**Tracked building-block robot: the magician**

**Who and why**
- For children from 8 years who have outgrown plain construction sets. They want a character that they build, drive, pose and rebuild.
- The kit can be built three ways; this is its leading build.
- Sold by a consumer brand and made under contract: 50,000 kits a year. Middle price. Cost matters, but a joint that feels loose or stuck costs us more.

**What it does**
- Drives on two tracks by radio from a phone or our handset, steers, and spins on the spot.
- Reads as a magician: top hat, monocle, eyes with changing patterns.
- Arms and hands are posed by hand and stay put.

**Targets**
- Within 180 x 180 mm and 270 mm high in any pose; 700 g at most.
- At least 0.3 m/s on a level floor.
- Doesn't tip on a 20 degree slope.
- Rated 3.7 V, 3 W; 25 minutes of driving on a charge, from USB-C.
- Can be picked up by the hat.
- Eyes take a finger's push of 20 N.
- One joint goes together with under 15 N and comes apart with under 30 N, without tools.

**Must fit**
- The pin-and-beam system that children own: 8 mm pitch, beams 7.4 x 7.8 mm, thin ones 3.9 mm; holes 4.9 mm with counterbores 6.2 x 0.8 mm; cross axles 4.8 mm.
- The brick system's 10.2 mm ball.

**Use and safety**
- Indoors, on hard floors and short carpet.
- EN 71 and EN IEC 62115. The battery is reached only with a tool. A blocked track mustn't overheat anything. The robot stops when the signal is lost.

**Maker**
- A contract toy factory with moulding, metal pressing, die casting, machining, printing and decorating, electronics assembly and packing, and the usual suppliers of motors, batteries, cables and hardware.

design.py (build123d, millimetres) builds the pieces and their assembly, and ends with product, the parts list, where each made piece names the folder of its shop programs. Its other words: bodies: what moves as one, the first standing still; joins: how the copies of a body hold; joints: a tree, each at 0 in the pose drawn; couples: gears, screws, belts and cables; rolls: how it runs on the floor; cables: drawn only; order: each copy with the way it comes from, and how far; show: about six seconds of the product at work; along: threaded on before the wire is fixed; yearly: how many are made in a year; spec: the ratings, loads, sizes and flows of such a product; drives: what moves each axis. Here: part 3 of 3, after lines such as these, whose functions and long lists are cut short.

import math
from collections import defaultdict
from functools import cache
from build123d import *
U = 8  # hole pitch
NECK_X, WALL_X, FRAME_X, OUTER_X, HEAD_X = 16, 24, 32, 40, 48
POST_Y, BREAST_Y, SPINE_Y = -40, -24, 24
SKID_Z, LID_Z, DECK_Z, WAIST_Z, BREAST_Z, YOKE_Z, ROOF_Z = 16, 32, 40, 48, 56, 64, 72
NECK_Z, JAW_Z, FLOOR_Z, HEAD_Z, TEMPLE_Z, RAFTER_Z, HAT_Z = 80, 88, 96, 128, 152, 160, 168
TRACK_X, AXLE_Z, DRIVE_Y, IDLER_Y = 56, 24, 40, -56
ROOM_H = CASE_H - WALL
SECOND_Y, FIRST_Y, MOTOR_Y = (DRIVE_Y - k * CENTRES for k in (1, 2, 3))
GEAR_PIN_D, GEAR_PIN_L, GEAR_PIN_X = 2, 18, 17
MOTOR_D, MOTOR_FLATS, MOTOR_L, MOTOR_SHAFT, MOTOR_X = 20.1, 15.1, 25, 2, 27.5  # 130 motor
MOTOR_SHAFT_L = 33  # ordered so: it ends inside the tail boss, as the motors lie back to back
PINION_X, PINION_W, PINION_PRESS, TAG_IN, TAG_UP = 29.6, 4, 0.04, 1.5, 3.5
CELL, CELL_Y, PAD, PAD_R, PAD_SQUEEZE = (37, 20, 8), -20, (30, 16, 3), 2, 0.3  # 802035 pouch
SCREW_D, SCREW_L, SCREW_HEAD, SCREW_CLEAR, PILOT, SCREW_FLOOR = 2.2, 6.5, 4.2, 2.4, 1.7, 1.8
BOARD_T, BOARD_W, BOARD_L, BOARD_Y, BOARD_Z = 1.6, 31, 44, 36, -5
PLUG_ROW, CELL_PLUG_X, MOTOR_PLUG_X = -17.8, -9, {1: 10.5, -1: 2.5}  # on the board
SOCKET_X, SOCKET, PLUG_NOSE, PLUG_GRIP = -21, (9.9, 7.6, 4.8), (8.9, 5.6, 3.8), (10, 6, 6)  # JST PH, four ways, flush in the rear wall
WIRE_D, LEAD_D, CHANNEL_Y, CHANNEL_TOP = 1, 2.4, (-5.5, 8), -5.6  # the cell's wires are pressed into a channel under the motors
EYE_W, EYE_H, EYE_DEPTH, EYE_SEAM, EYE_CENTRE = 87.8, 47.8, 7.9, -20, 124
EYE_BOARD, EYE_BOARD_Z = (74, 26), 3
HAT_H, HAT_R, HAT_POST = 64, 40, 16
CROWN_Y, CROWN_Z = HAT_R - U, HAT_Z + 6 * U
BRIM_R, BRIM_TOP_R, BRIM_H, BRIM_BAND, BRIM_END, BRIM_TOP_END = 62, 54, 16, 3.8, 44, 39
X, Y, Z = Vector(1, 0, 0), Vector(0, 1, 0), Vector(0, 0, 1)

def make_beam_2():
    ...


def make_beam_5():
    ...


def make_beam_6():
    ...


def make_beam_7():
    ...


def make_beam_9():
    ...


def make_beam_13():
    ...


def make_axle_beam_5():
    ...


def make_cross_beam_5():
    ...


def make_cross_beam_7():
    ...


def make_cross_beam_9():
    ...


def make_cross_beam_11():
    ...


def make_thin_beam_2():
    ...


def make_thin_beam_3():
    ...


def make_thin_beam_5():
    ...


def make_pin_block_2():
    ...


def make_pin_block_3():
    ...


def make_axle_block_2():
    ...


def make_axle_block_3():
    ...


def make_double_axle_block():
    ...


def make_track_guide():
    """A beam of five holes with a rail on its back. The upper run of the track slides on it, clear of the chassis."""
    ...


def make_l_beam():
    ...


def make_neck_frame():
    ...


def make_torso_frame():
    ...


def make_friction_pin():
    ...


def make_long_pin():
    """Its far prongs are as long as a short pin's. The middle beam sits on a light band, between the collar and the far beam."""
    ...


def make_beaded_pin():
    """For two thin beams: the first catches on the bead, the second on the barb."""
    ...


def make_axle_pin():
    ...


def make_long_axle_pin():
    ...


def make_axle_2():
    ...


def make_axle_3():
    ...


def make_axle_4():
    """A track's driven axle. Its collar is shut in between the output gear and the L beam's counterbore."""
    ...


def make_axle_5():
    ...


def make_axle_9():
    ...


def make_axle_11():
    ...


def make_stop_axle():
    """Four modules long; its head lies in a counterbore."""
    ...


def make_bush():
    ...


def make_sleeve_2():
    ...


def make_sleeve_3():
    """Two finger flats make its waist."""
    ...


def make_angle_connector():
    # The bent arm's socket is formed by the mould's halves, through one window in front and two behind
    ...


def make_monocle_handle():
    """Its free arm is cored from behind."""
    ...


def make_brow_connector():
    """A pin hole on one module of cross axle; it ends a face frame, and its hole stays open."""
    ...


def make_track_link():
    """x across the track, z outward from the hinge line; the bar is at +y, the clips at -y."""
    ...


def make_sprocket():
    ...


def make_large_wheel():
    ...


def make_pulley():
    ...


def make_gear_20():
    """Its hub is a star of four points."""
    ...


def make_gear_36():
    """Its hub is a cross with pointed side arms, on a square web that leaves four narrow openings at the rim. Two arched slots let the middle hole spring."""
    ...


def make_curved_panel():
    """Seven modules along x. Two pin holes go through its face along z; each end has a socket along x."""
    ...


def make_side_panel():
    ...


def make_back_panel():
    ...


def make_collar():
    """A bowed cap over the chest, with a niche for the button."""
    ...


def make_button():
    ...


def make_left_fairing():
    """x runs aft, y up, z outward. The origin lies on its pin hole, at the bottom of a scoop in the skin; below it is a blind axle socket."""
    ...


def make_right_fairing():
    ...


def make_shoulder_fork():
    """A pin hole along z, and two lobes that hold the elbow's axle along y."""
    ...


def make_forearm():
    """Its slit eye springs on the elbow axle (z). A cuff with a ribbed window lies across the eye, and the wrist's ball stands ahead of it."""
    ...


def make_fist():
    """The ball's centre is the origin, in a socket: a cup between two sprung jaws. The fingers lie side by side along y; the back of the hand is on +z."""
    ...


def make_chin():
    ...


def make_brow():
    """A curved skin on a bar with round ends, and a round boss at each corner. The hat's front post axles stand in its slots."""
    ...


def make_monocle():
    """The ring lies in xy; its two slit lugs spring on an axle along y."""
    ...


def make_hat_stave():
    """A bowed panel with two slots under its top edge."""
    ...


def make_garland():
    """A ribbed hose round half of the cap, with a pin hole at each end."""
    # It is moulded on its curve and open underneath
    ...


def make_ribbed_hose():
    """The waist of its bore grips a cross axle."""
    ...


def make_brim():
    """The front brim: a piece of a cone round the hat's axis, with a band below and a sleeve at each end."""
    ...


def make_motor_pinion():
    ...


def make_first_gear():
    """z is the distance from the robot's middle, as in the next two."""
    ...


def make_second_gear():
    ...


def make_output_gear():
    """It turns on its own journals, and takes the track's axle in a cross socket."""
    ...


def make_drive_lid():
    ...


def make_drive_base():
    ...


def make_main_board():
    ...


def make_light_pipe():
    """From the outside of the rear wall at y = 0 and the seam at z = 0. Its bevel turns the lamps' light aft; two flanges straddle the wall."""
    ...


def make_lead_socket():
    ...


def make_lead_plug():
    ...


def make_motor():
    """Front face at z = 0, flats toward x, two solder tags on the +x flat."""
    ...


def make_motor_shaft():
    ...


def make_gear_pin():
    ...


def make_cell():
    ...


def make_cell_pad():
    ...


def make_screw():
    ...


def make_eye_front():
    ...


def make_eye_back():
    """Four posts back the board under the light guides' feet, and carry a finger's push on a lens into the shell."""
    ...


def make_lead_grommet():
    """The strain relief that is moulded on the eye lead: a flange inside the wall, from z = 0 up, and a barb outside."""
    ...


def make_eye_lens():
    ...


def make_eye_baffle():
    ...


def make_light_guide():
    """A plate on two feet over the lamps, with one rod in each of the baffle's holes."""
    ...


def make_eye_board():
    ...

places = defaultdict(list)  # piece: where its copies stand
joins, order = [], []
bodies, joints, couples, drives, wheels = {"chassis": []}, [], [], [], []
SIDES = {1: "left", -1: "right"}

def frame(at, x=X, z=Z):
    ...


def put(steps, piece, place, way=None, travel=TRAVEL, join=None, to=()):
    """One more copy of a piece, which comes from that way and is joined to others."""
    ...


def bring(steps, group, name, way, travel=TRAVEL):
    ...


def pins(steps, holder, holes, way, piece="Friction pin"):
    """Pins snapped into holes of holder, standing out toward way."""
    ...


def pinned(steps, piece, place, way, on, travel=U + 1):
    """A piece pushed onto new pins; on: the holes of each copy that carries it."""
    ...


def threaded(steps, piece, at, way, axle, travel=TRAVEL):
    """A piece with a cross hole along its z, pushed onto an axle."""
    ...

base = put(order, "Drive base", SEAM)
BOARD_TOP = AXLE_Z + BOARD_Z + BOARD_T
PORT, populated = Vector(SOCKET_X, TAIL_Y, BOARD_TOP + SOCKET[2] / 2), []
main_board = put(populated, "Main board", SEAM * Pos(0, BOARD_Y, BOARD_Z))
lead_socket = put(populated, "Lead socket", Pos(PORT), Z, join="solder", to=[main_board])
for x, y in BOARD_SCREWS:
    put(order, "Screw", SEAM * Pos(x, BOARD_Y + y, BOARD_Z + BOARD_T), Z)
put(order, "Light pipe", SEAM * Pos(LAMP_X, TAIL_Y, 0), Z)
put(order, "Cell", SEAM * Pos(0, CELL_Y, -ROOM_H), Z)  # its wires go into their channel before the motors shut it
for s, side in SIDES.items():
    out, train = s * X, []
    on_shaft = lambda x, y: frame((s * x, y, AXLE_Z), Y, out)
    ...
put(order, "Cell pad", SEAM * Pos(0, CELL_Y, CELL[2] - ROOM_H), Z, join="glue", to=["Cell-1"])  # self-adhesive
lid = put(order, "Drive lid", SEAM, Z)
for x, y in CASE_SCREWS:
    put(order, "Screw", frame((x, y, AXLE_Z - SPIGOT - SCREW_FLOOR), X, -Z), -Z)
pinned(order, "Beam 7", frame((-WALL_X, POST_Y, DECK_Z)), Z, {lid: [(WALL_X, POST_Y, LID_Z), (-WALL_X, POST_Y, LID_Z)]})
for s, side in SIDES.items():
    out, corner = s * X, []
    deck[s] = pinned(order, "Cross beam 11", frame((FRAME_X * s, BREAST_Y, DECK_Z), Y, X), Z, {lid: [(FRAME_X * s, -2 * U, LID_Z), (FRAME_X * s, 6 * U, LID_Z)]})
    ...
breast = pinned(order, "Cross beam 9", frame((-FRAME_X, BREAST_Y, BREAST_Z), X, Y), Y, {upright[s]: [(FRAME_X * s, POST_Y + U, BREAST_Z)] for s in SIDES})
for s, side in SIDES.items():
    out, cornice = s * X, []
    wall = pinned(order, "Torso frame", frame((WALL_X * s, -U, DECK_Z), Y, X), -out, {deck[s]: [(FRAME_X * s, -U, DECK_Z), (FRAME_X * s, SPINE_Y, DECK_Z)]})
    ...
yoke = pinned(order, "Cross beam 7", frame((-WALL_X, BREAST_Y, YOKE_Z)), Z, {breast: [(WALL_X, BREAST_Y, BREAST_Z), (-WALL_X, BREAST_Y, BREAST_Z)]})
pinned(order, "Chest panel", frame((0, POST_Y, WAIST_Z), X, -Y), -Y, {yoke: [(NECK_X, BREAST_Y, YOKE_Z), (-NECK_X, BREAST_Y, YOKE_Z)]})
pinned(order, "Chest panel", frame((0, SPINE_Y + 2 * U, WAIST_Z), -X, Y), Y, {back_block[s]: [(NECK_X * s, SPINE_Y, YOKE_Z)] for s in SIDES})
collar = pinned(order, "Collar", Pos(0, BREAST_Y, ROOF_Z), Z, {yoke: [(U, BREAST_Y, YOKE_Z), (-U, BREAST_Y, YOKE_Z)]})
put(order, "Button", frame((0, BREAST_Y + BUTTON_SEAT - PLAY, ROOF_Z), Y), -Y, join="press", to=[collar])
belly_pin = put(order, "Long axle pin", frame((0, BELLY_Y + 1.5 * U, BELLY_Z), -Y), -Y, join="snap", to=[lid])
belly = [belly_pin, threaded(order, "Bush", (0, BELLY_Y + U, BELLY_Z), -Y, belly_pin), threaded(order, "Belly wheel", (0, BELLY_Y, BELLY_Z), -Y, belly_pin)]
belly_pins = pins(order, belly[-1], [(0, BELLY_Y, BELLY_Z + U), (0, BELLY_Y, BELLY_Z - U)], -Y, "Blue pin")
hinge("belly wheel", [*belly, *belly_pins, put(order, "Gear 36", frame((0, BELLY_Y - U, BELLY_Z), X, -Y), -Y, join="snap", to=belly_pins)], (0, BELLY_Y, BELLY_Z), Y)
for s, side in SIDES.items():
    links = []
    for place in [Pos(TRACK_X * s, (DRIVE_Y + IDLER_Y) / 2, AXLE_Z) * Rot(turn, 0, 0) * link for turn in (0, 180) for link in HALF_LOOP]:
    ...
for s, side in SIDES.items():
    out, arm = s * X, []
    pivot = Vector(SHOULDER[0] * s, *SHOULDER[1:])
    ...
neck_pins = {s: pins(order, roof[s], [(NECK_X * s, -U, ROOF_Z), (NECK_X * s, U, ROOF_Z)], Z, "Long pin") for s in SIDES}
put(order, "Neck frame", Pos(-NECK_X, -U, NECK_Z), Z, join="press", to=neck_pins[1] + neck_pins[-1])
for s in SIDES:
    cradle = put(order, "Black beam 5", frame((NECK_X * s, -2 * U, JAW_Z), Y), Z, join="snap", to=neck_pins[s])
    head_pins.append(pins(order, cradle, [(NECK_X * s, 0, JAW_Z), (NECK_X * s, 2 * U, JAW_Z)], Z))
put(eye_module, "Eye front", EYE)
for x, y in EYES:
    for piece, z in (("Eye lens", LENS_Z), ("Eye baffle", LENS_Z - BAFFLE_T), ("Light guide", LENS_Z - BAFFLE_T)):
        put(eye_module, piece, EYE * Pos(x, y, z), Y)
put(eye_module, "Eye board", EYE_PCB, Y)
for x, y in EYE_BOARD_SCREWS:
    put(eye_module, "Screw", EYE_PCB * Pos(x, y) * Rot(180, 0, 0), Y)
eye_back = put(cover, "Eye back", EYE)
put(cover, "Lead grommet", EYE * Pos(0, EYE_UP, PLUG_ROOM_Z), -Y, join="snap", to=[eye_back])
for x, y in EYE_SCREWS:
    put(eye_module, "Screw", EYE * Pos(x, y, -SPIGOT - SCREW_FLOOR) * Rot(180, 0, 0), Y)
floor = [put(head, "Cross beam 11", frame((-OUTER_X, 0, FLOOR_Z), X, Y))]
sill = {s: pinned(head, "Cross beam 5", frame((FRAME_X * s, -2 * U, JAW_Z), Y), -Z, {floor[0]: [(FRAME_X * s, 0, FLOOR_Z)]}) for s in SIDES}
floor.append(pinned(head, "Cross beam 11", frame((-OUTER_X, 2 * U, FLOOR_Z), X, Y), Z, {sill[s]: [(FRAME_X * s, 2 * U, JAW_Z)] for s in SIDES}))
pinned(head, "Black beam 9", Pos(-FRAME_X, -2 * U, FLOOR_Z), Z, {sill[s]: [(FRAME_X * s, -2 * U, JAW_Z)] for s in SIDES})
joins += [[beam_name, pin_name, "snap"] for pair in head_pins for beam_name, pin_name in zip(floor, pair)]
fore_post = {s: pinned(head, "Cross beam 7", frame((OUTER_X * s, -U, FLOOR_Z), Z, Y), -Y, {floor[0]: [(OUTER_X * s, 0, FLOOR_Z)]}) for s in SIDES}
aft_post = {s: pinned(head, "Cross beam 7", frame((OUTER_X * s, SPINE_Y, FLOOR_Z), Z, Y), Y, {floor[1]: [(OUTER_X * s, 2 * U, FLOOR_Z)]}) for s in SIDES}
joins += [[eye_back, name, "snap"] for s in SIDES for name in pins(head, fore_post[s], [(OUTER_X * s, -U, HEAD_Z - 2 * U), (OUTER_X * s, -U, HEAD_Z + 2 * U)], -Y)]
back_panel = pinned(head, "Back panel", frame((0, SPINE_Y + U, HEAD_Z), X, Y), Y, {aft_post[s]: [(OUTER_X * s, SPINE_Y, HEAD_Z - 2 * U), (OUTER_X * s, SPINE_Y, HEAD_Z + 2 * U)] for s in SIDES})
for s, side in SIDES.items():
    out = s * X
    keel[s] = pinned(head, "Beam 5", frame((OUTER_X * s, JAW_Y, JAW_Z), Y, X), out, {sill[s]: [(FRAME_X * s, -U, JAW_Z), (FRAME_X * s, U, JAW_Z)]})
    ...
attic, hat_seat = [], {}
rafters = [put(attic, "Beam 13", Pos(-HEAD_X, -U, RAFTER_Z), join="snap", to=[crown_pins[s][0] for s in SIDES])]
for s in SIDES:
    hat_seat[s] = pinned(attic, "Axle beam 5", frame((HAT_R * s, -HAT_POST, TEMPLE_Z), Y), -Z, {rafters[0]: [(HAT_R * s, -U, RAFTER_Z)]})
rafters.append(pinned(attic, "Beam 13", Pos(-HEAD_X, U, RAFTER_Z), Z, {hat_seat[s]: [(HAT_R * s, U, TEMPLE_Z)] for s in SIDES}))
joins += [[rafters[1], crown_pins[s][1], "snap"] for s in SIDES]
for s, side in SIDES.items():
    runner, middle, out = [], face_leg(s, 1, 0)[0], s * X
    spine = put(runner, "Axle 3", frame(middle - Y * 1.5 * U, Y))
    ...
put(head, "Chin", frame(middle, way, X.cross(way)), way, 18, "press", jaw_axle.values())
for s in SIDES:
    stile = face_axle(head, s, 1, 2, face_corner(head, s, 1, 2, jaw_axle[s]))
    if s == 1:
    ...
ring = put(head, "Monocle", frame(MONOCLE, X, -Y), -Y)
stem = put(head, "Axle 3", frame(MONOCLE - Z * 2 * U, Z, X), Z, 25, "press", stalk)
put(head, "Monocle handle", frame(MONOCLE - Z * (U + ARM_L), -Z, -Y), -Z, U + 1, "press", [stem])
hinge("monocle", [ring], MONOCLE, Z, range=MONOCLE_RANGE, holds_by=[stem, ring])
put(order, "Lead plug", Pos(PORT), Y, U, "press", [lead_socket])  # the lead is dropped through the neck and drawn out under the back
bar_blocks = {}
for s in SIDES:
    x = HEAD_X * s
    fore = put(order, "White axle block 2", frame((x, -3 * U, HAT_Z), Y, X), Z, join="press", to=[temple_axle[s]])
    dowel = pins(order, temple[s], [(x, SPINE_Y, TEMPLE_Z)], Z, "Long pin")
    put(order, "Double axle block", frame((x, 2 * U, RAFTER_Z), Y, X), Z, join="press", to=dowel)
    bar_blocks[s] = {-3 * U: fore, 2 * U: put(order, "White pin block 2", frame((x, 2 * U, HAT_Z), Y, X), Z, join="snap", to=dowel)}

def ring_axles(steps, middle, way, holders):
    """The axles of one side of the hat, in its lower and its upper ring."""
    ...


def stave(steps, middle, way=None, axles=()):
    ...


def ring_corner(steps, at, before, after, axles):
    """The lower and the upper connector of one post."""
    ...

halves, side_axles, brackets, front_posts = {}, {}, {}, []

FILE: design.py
for end in (-1, 1):
    steps = halves[end] = []
    middle, inward = Y * HAT_R * end, -Y * end
    axles = ring_axles(steps, middle, X, [stave(steps, middle)] * 2)
    lintel = []
    tie = put(lintel, "White axle beam 5", Pos(-HAT_POST, middle.Y, CROWN_Z))
    for s in SIDES:
        brackets[s, end] = pinned(lintel, "Black beam 2", frame((U * s, middle.Y, CROWN_Z + U), inward), Z, {tie: [(U * s, middle.Y, CROWN_Z)]})
    bring(steps, lintel, f"lintel {len(halves)}", inward)
    for s in SIDES:
        first, second = middle + X * HAT_POST * s, Vector(HAT_R * s, HAT_POST * end)
        slant = (second - first).normalized()
        corner = ring_corner(steps, first, X * s, slant, axles)
        sleeves = [put(steps, piece, Pos(first + Z * (HAT_Z + k * U)), inward) for piece, k in (("Sleeve 2", 1.5), ("Sleeve 3", 4), ("White bush", 7))]
        piece, foot = ("Axle 11", HAT_Z - 2.5 * U) if end < 0 else ("Axle 9", HAT_Z - U / 2)
        post = put(steps, piece, frame(first + Z * foot, Z, X), Z, 90, "press", [*sleeves, tie])
        front_posts += [post] * (end < 0)
        slant_axles = ring_axles(steps, (first + second) / 2, slant, corner)
        stave(steps, (first + second) / 2, slant, slant_axles)
        corner = ring_corner(steps, second, slant, inward, slant_axles)
        hose = put(steps, "Ribbed hose", frame(second + Z * (HAT_Z + HAT_H / 2), Z, X), inward)
        post = put(steps, "Blue axle 11", frame(second + Z * (HAT_Z - 2.5 * U), Z, X), Z, 90, "press", [hose, hat_seat[s]])
        threaded(steps, "Bush", second + Z * RAFTER_Z, -Z, post)
        if end < 0:
            side_axles[s] = ring_axles(steps, X * HAT_R * s, inward, corner)
            stave(steps, X * HAT_R * s, inward, side_axles[s])
        else:
            joins += [[*pair, "press"] for pair in zip(corner, side_axles[s])]
hat = halves[-1]
bring(hat, halves[1], "rear of the hat", Y)
crown_pin = lambda x, y, join, holder: put(hat, "Long pin", frame((x, y, CROWN_Z + 1.5 * U), -Z, X), Z, 17, join, [holder])
garland_pins = {s: [crown_pin(U * s, CROWN_Y * end, "press", brackets[s, end]) for end in halves] for s in SIDES}
joists = {s: put(hat, "Black beam 9", frame((U * s, -CROWN_Y, CROWN_Z), Y), -Z, 90, "snap", garland_pins[s]) for s in SIDES}
spacer = put(hat, "Black beam 5", Pos(-HAT_POST, 0, CROWN_Z + U), Z)
cap_pins = [crown_pin(U * s, 0, "snap", joists[s]) for s in SIDES]
joins += [[name, spacer, "press"] for name in cap_pins]
put(hat, "Cap wheel", frame((0, 0, HAT_Z + HAT_H), Y), Z, join="snap", to=cap_pins)
for s in SIDES:
    put(hat, "Garland", frame((0, 0, HAT_Z + HAT_H), X * s), Z, join="snap", to=garland_pins[s])
for s, post in zip(SIDES, front_posts):
    threaded(hat, "Bush", (HAT_POST * s, -HAT_R, RAFTER_Z), -Z, post)
put(hat, "Brow", Pos(0, -HAT_R, TEMPLE_Z), -Z, join="press", to=front_posts)
bring(order, hat, "hat", Z, 30)

brims = {end: put(order, "Brim", frame((0, 0, HAT_Z), X * -end), Y * end) for end in (-1, 1)}
for s in SIDES:
    out, bars = s * X, {}
    for (y, holder), first in zip(bar_blocks[s].items(), (-HAT_R, U)):
        carrier = pins(order, holder, [(HEAD_X * s, y, HAT_Z)], out, "Beaded pin")
        layers = [frame(((HEAD_X + U + layer) * s, first, HAT_Z), Y, X) for layer in (-U / 4, U / 4)]
        bars[first > 0] = [put(order, "Thin beam 5", layer, out, join="snap", to=carrier) for layer in layers]
    splice = put(order, "Thin beam 3", frame(((HEAD_X + 1.75 * U) * s, -U, HAT_Z), Y, X), out)
    for end in (-1, 1):
        put(order, "Red axle 2", frame((BRIM_END * s, HAT_R * end, HAT_Z), out), out, join="press", to=[*bars[end > 0], brims[end]])
        put(order, "Red axle 2", frame((HEAD_X * s, U * end, HAT_Z), out), out, join="press", to=[*bars[end > 0], splice])

if __name__ == "__main__":
    def copies(piece, shape):
        return [place * shape for place in places[piece]]

    assembly = Compound(children=[
        *copies("Sprocket", make_sprocket()),  # Sprocket
        *copies("Track link", make_track_link()),  # Track link
        *copies("Pulley", make_pulley()),  # Pulley
        *copies("Beam 5", make_beam_5()),  # Beam 5
        *copies("Black beam 5", make_beam_5()),  # Black beam 5
        *copies("Black beam 2", make_beam_2()),  # Black beam 2
        *copies("Axle beam 5", make_axle_beam_5()),  # Axle beam 5
        *copies("White axle beam 5", make_axle_beam_5()),  # White axle beam 5
        *copies("Beam 6", make_beam_6()),  # Beam 6
        *copies("Beam 7", make_beam_7()),  # Beam 7
        *copies("Black beam 9", make_beam_9()),  # Black beam 9
        *copies("Beam 13", make_beam_13()),  # Beam 13
        *copies("Cross beam 5", make_cross_beam_5()),  # Cross beam 5
        *copies("Cross beam 7", make_cross_beam_7()),  # Cross beam 7
        *copies("Cross beam 9", make_cross_beam_9()),  # Cross beam 9
        *copies("Cross beam 11", make_cross_beam_11()),  # Cross beam 11
        *copies("Thin beam 2", make_thin_beam_2()),  # Thin beam 2
        *copies("Thin beam 3", make_thin_beam_3()),  # Thin beam 3
        *copies("Thin beam 5", make_thin_beam_5()),  # Thin beam 5
        *copies("Pin block 2", make_pin_block_2()),  # Pin block 2
        *copies("White pin block 2", make_pin_block_2()),  # White pin block 2
        *copies("Pin block 3", make_pin_block_3()),  # Pin block 3
        *copies("White axle block 2", make_axle_block_2()),  # White axle block 2
        *copies("Axle block 3", make_axle_block_3()),  # Axle block 3
        *copies("Double axle block", make_double_axle_block()),  # Double axle block
        *copies("Track guide", make_track_guide()),  # Track guide
        *copies("L beam", make_l_beam()),  # L beam
        *copies("Neck frame", make_neck_frame()),  # Neck frame
        *copies("Torso frame", make_torso_frame()),  # Torso frame
        *copies("Friction pin", make_friction_pin()),  # Friction pin
        *copies("Blue pin", make_friction_pin()),  # Blue pin
        *copies("Long pin", make_long_pin()),  # Long pin
        *copies("Beaded pin", make_beaded_pin()),  # Beaded pin
        *copies("Axle pin", make_axle_pin()),  # Axle pin
        *copies("Long axle pin", make_long_axle_pin()),  # Long axle pin
        *copies("Red axle 2", make_axle_2()),  # Red axle 2
        *copies("Axle 3", make_axle_3()),  # Axle 3
        *copies("Axle 4", make_axle_4()),  # Axle 4
        *copies("Axle 5", make_axle_5()),  # Axle 5
        *copies("Axle 9", make_axle_9()),  # Axle 9
        *copies("Axle 11", make_axle_11()),  # Axle 11
        *copies("Blue axle 11", make_axle_11()),  # Blue axle 11
        *copies("Stop axle", make_stop_axle()),  # Stop axle
        *copies("Bush", make_bush()),  # Bush
        *copies("Black bush", make_bush()),  # Black bush
        *copies("White bush", make_bush()),  # White bush
        *copies("Sleeve 2", make_sleeve_2()),  # Sleeve 2
        *copies("Sleeve 3", make_sleeve_3()),  # Sleeve 3
        *copies("Angle connector", make_angle_connector()),  # Angle connector
        *copies("White angle connector", make_angle_connector()),  # White angle connector
        *copies("Brow connector", make_brow_connector()),  # Brow connector
        *copies("Belly wheel", make_large_wheel()),  # Belly wheel
        *copies("Ear wheel", make_large_wheel()),  # Ear wheel
        *copies("Cap wheel", make_large_wheel()),  # Cap wheel
        *copies("Gear 20", make_gear_20()),  # Gear 20
        *copies("Gear 36", make_gear_36()),  # Gear 36
        *copies("Chest panel", make_curved_panel()),  # Chest panel
        *copies("Track panel", make_curved_panel()),  # Track panel
        *copies("Collar", make_collar()),  # Collar
        *copies("Button", make_button()),  # Button
        *copies("Left fairing", make_left_fairing()),  # Left fairing
        *copies("Right fairing", make_right_fairing()),  # Right fairing
        *copies("Shoulder fork", make_shoulder_fork()),  # Shoulder fork
        *copies("Forearm", make_forearm()),  # Forearm
        *copies("Fist", make_fist()),  # Fist
        *copies("Side panel", make_side_panel()),  # Side panel
        *copies("Back panel", make_back_panel()),  # Back panel
        *copies("Chin", make_chin()),  # Chin
        *copies("Brow", make_brow()),  # Brow
        *copies("Monocle", make_monocle()),  # Monocle
        *copies("Monocle handle", make_monocle_handle()),  # Monocle handle
        *copies("Garland", make_garland()),  # Garland
        *copies("Hat stave", make_hat_stave()),  # Hat stave
        *copies("Ribbed hose", make_ribbed_hose()),  # Ribbed hose
        *copies("Brim", make_brim()),  # Brim
        *copies("Drive base", make_drive_base()),  # Drive base
        *copies("Drive lid", make_drive_lid()),  # Drive lid
        *copies("Motor pinion", make_motor_pinion()),  # Motor pinion
        *copies("First gear", make_first_gear()),  # First gear
        *copies("Second gear", make_second_gear()),  # Second gear
        *copies("Output gear", make_output_gear()),  # Output gear
        *copies("Cell pad", make_cell_pad()),  # Cell pad
        *copies("Main board", make_main_board()),  # Main board
        *copies("Light pipe", make_light_pipe()),  # Light pipe
        *copies("Eye front", make_eye_front()),  # Eye front
        *copies("Eye back", make_eye_back()),  # Eye back
        *copies("Eye lens", make_eye_lens()),  # Eye lens
        *copies("Eye baffle", make_eye_baffle()),  # Eye baffle
        *copies("Light guide", make_light_guide()),  # Light guide
        *copies("Eye board", make_eye_board()),  # Eye board
        *copies("Motor", make_motor()),  # Motor
        *copies("Motor shaft", make_motor_shaft()),  # Motor shaft
        *copies("Gear pin", make_gear_pin()),  # Gear pin
        *copies("Cell", make_cell()),  # Cell
        *copies("Lead socket", make_lead_socket()),  # Lead socket
        *copies("Lead plug", make_lead_plug()),  # Lead plug
        *copies("Lead grommet", make_lead_grommet()),  # Lead grommet
        *copies("Screw", make_screw()),  # Screw
    ])

ABS, ACETAL, PC = "ABS", "acetal (POM)", "PC"
BLUE, WHITE, BLACK, YELLOW, RED = "#1577b0 plastic", "#f2f2f2 plastic", "#1c1c1e plastic", "#f2e620 plastic", "#d8222a plastic"
GREY, DARK_GREY, PEARL, GREEN = "#9c9ea0 plastic", "#47474a plastic", "#c9c9cc plastic", "green plastic"
CLEAR, TURQUOISE, SMOKED = "clear", "#18d8d8 clear plastic", "#26221c clear plastic"
MADE = [
    ("Sprocket", "sprocket", ABS, DARK_GREY),
    ("Track link", "track_link", ACETAL, BLACK),
    ("Pulley", "pulley", ABS, BLUE),
    ("Beam 5", "beam_5", ABS, BLUE),
    ("Black beam 5", "beam_5", ABS, BLACK),
    ("Black beam 2", "beam_2", ABS, BLACK),
    ("Axle beam 5", "axle_beam_5", ABS, BLUE),
    ("White axle beam 5", "axle_beam_5", ABS, WHITE),
    ("Beam 6", "beam_6", ABS, BLUE),
    ("Beam 7", "beam_7", ABS, BLUE),
    ("Black beam 9", "beam_9", ABS, BLACK),
    ("Beam 13", "beam_13", ABS, BLUE),
    ("Cross beam 5", "cross_beam_5", ABS, BLUE),
    ("Cross beam 7", "cross_beam_7", ABS, BLUE),
    ("Cross beam 9", "cross_beam_9", ABS, BLUE),
    ("Cross beam 11", "cross_beam_11", ABS, BLUE),
    ("Thin beam 2", "thin_beam_2", ABS, YELLOW),
    ("Thin beam 3", "thin_beam_3", ABS, WHITE),
    ("Thin beam 5", "thin_beam_5", ABS, WHITE),
    ("Pin block 2", "pin_block_2", ABS, BLUE),
    ("White pin block 2", "pin_block_2", ABS, WHITE),
    ("Pin block 3", "pin_block_3", ABS, BLUE),
    ("White axle block 2", "axle_block_2", ABS, WHITE),
    ("Axle block 3", "axle_block_3", ABS, BLUE),
    ("Double axle block", "double_axle_block", ABS, BLUE),

    ("Track guide", "track_guide", ABS, BLACK),
    ("L beam", "l_beam", ABS, BLUE),
    ("Neck frame", "neck_frame", ABS, BLACK),
    ("Torso frame", "torso_frame", ABS, BLUE),
    ("Friction pin", "friction_pin", ACETAL, BLACK),
    ("Blue pin", "friction_pin", ACETAL, BLUE),
    ("Long pin", "long_pin", ACETAL, BLUE),
    ("Beaded pin", "beaded_pin", ACETAL, WHITE),
    ("Axle pin", "axle_pin", ACETAL, GREY),
    ("Long axle pin", "long_axle_pin", ACETAL, GREY),
    ("Red axle 2", "axle_2", ACETAL, RED),
    ("Axle 3", "axle_3", ACETAL, GREY),
    ("Axle 4", "axle_4", ACETAL, BLACK),
    ("Axle 5", "axle_5", ACETAL, BLUE),
    ("Axle 9", "axle_9", ACETAL, GREY),
    ("Axle 11", "axle_11", ACETAL, GREY),
    ("Blue axle 11", "axle_11", ACETAL, BLUE),
    ("Stop axle", "stop_axle", ACETAL, DARK_GREY),
    ("Bush", "bush", ABS, BLUE),
    ("Black bush", "bush", ABS, BLACK),
    ("White bush", "bush", ABS, WHITE),
    ("Sleeve 2", "sleeve_2", ABS, WHITE),
    ("Sleeve 3", "sleeve_3", ABS, WHITE),
    ("Angle connector", "angle_connector", ABS, BLUE),
    ("White angle connector", "angle_connector", ABS, WHITE),
    ("Brow connector", "brow_connector", ABS, BLUE),
    ("Belly wheel", "large_wheel", PC, CLEAR),
    ("Ear wheel", "large_wheel", PC, TURQUOISE),
    ("Cap wheel", "large_wheel", PC, PEARL),
    ("Gear 20", "gear_20", ABS, GREY),
    ("Gear 36", "gear_36", ABS, GREY),
    ("Chest panel", "curved_panel", ABS, BLUE),
    ("Track panel", "curved_panel", ABS, BLACK),
    ("Collar", "collar", ABS, BLUE),
    ("Button", "button", ABS, YELLOW),
    ("Left fairing", "left_fairing", ABS, BLUE),
    ("Right fairing", "right_fairing", ABS, BLUE),
    ("Shoulder fork", "shoulder_fork", ABS, WHITE),
    ("Forearm", "forearm", ACETAL, WHITE),
    ("Fist", "fist", ABS, WHITE),
    ("Side panel", "side_panel", ABS, BLUE),
    ("Back panel", "back_panel", ABS, BLUE),
    ("Chin", "chin", ABS, BLUE),
    ("Brow", "brow", ABS, BLUE),
    ("Monocle", "monocle", ABS, YELLOW),
    ("Monocle handle", "monocle_handle", ABS, YELLOW),
    ("Garland", "garland", ABS, PEARL),
    ("Hat stave", "hat_stave", ABS, WHITE),
    ("Ribbed hose", "ribbed_hose", ABS, PEARL),
    ("Brim", "brim", PC, TURQUOISE),
    ("Drive base", "drive_base", ABS, DARK_GREY),
    ("Drive lid", "drive_lid", ABS, DARK_GREY),
    ("Motor pinion", "motor_pinion", ACETAL, WHITE),
    ("First gear", "first_gear", ACETAL, WHITE),
    ("Second gear", "second_gear", ACETAL, WHITE),
    ("Output gear", "output_gear", ACETAL, WHITE),
    ("Cell pad", "cell_pad", "foam", BLACK),
    ("Main board", "main_board", "FR4", GREEN),
    ("Light pipe", "light_pipe", PC, CLEAR),
    ("Eye front", "eye_front", ABS, BLACK),
    ("Eye back", "eye_back", ABS, BLACK),
    ("Eye lens", "eye_lens", PC, SMOKED),
    ("Eye baffle", "eye_baffle", ABS, BLACK),
    ("Light guide", "light_guide", PC, CLEAR),
    ("Eye board", "eye_board", "FR4", GREEN),
]
MOTOR = f"brushed DC motor 130 size 3.7 V 1.5 A 12000 rpm with knurled shaft {MOTOR_SHAFT_L} mm long and flush at the tail, suppression capacitor and PTC stall cut-out"

PLUG_TOP, WIRE_BEND = BOARD_TOP + 8, 3.1  # a mated JST PH plug stands 8 high, the cell's JST XH plug 9.8


def cable(d, colour, *through):
    return {"d": d, "finish": f"{colour} rubber", "through": [["chassis", list(Vector(at)), list(Vector(way).normalized())] for at, way in through]}


def into_plug(rise, x, layer):
    """From over rise, where a wire runs upward, flat under the lid and down into its plug on the main board. Wires that cross lie in layers."""
    level = PLUG_TOP + WIRE_BEND + layer * WIRE_D
    start, end = Vector(rise.X, rise.Y, level), Vector(x, BOARD_Y + PLUG_ROW, level)
    way, drop = (end - start).normalized() * WIRE_BEND, Z * WIRE_BEND
    return [(start - drop, Z), (start + way, way), (end - way, way), (end - drop, -Z), ((x, end.Y, BOARD_TOP), -Z)]


def motor_wires(s):
    tag = Vector(s * (MOTOR_X - MOTOR_L + TAG_IN), MOTOR_Y + MOTOR_FLATS / 2 + 1.3, AXLE_Z)
    upper, lower, beside = tag + Z * TAG_UP, tag - Z * TAG_UP, tag + X * s * TAG_UP
    return [cable(WIRE_D, "red", (upper, Z), *into_plug(upper, MOTOR_PLUG_X[s] - 1, 0)),
            cable(WIRE_D, "black", (lower, s * X), (beside, Z), *into_plug(beside, MOTOR_PLUG_X[s] + 1, 1))]


def cell_wire(colour, k):
    """It leaves the cell's rear edge, lies on edge with its two mates in the channel under the motors, and rises in front of the board."""
    low, bend = AXLE_Z - ROOM_H + 2.5 - 1.1 * k, 4.2 + 1.1 * k
    rise = Vector(0, CHANNEL_Y[1] - 0.4 + bend, low + bend)
    return cable(WIRE_D, colour, ((0, CELL_Y + CELL[1] / 2 - 0.3, low), Y), ((0, rise.Y - bend, low), Y), (rise, Z), *into_plug(rise, CELL_PLUG_X + 2.5 * k, 2))


LEAD_OUT, LEAD_Z = PORT + Y * PLUG_GRIP[1], DECK_Z - 1
# Rails: VBUS, 5 V 0.3 A from the USB-C socket, feeds the charger only. VBAT, 3.7 V and 2 A at most, comes from the protected cell
#   through a 3 A fuse. VSW is VBAT behind the power switch's MOSFET, which cuts both drives. +3V3, 0.6 A from the regulator on VSW,
#   feeds radio and eyes. The charger's red lamp burns while it charges, with the switch on or off, and goes out when the cell is full.
# Left and right motor: one bridge each of the DRV8847 on VSW (1 A each; a stalled motor takes 0.85 A until its PTC cuts out), a red
#   and a black wire to J2 and J3. The controller ramps them up in 0.3 s, so that the tall robot doesn't rear.
# Cell: red and black to the plug BT1, white from its thermistor to the BQ21040 charger.
# Eyes: a VK16K33 matrix driver on the eye board; a four-core lead (+3V3, ground, I2C) from the socket J4 in the rear wall,
#   under the back panel and up through torso and neck to its grommet in the eye module.
# There are no brakes, encoders, fans or stop button: the motors stop when the radio signal is lost.
cables = [
    *motor_wires(1), *motor_wires(-1),
    *(cell_wire(colour, k) for colour, k in (("red", 1), ("black", 0), ("white", -1))),
    cable(LEAD_D, "black", (LEAD_OUT, Y), (LEAD_OUT + (0, U, U), Z), ((SOCKET_X, LEAD_OUT.Y, LEAD_Z), -Y), ((0, SPINE_Y, LEAD_Z), -Y), ((0, U, WAIST_Z + U), Z),
          ((0, 1.5, 78), Z), ((0, 1.5, 80), Z), ((0, 7, 98), Z), ((0, 7, HEAD_Z - 2 * U), Z), ((0, -4, HEAD_Z), -Y), ((0, EYE_SEAM - EYE_BOARD_Z + BOARD_T, HEAD_Z), -Y)),
]

product = {
    "name": "Tracked building-block toy robot",
    "yearly": 50000,
    "pieces": {
        **{name: {"folder": folder, "material": material, "finish": finish} for name, folder, material, finish in MADE},
        "Motor": {"bought": MOTOR, "material": "steel", "finish": "zinc steel", "grams": 16},
        "Motor shaft": {"bought": MOTOR, "material": "steel", "finish": "steel", "grams": 0.7},
        "Gear pin": {"bought": f"ISO2338 {GEAR_PIN_D}x{GEAR_PIN_L}"},
        "Cell": {"bought": "lithium polymer cell 802035 3.7 V 0.5 Ah 5 A with protection circuit and 10k thermistor", "finish": "aluminium", "grams": 11},
        "Lead socket": {"bought": "JST PH side-entry header S4B-PH-K, 4 ways, 2 A", "material": "PA6", "finish": WHITE, "grams": 0.3},
        "Lead plug": {"bought": "JST PH plug PHR-4, 2 A, with a grip moulded on the eye lead", "material": "PA6", "finish": BLACK, "grams": 0.6},
        "Lead grommet": {"bought": "strain relief grommet, moulded on the eye lead", "material": "TPE", "finish": "black rubber", "grams": 0.5},
        "Screw": {"bought": f"TAPPING {SCREW_D}x{SCREW_L}"},
    },
    "bodies": bodies,
    "joins": joins,
    "joints": joints,
    "couples": couples,
    "drives": drives,
    "rolls": {"along": [0, -1, 0], "wheels": wheels},
    "cables": cables,
    "order": order,
    "show": [
        {"light": True, "seconds": 0.5},
        {"move": {"roll": 180}, "seconds": 2, "steady": True},
        {"move": {"left shoulder": 14, "right shoulder": 14, "monocle": -70, "belly wheel": 180}, "seconds": 1.2},
        {"move": {"left elbow": -60, "right elbow": -15, "left ear": 180, "right ear": 180}, "seconds": 1.2},
        {"move": {"left wrist.turn": 90, "right wrist.turn": -45}, "seconds": 0.8},
        {"move": {"left wrist.turn": 0, "right wrist.turn": 0, "left elbow": 0, "right elbow": 0}, "seconds": 0.8},
        {"move": {"left wrist.tilt": 30, "left wrist.lean": -20, "right wrist.tilt": -15, "right wrist.lean": -30}, "seconds": 0.6},
        {"move": {"left wrist.tilt": 0, "left wrist.lean": 0, "right wrist.tilt": 0, "right wrist.lean": 0, "left back gear": 180, "right back gear": 180}, "seconds": 0.8},
        {"move": {"left shoulder": 0, "right shoulder": 0, "monocle": 0}, "seconds": 1},
        {"move": {"roll": 0}, "seconds": 2, "steady": True},
    ],
    "spec": {"size": [152, 145, 240], "grams": 600, "volts": 3.7, "watts": 3, "run_hours": 0.42},
}
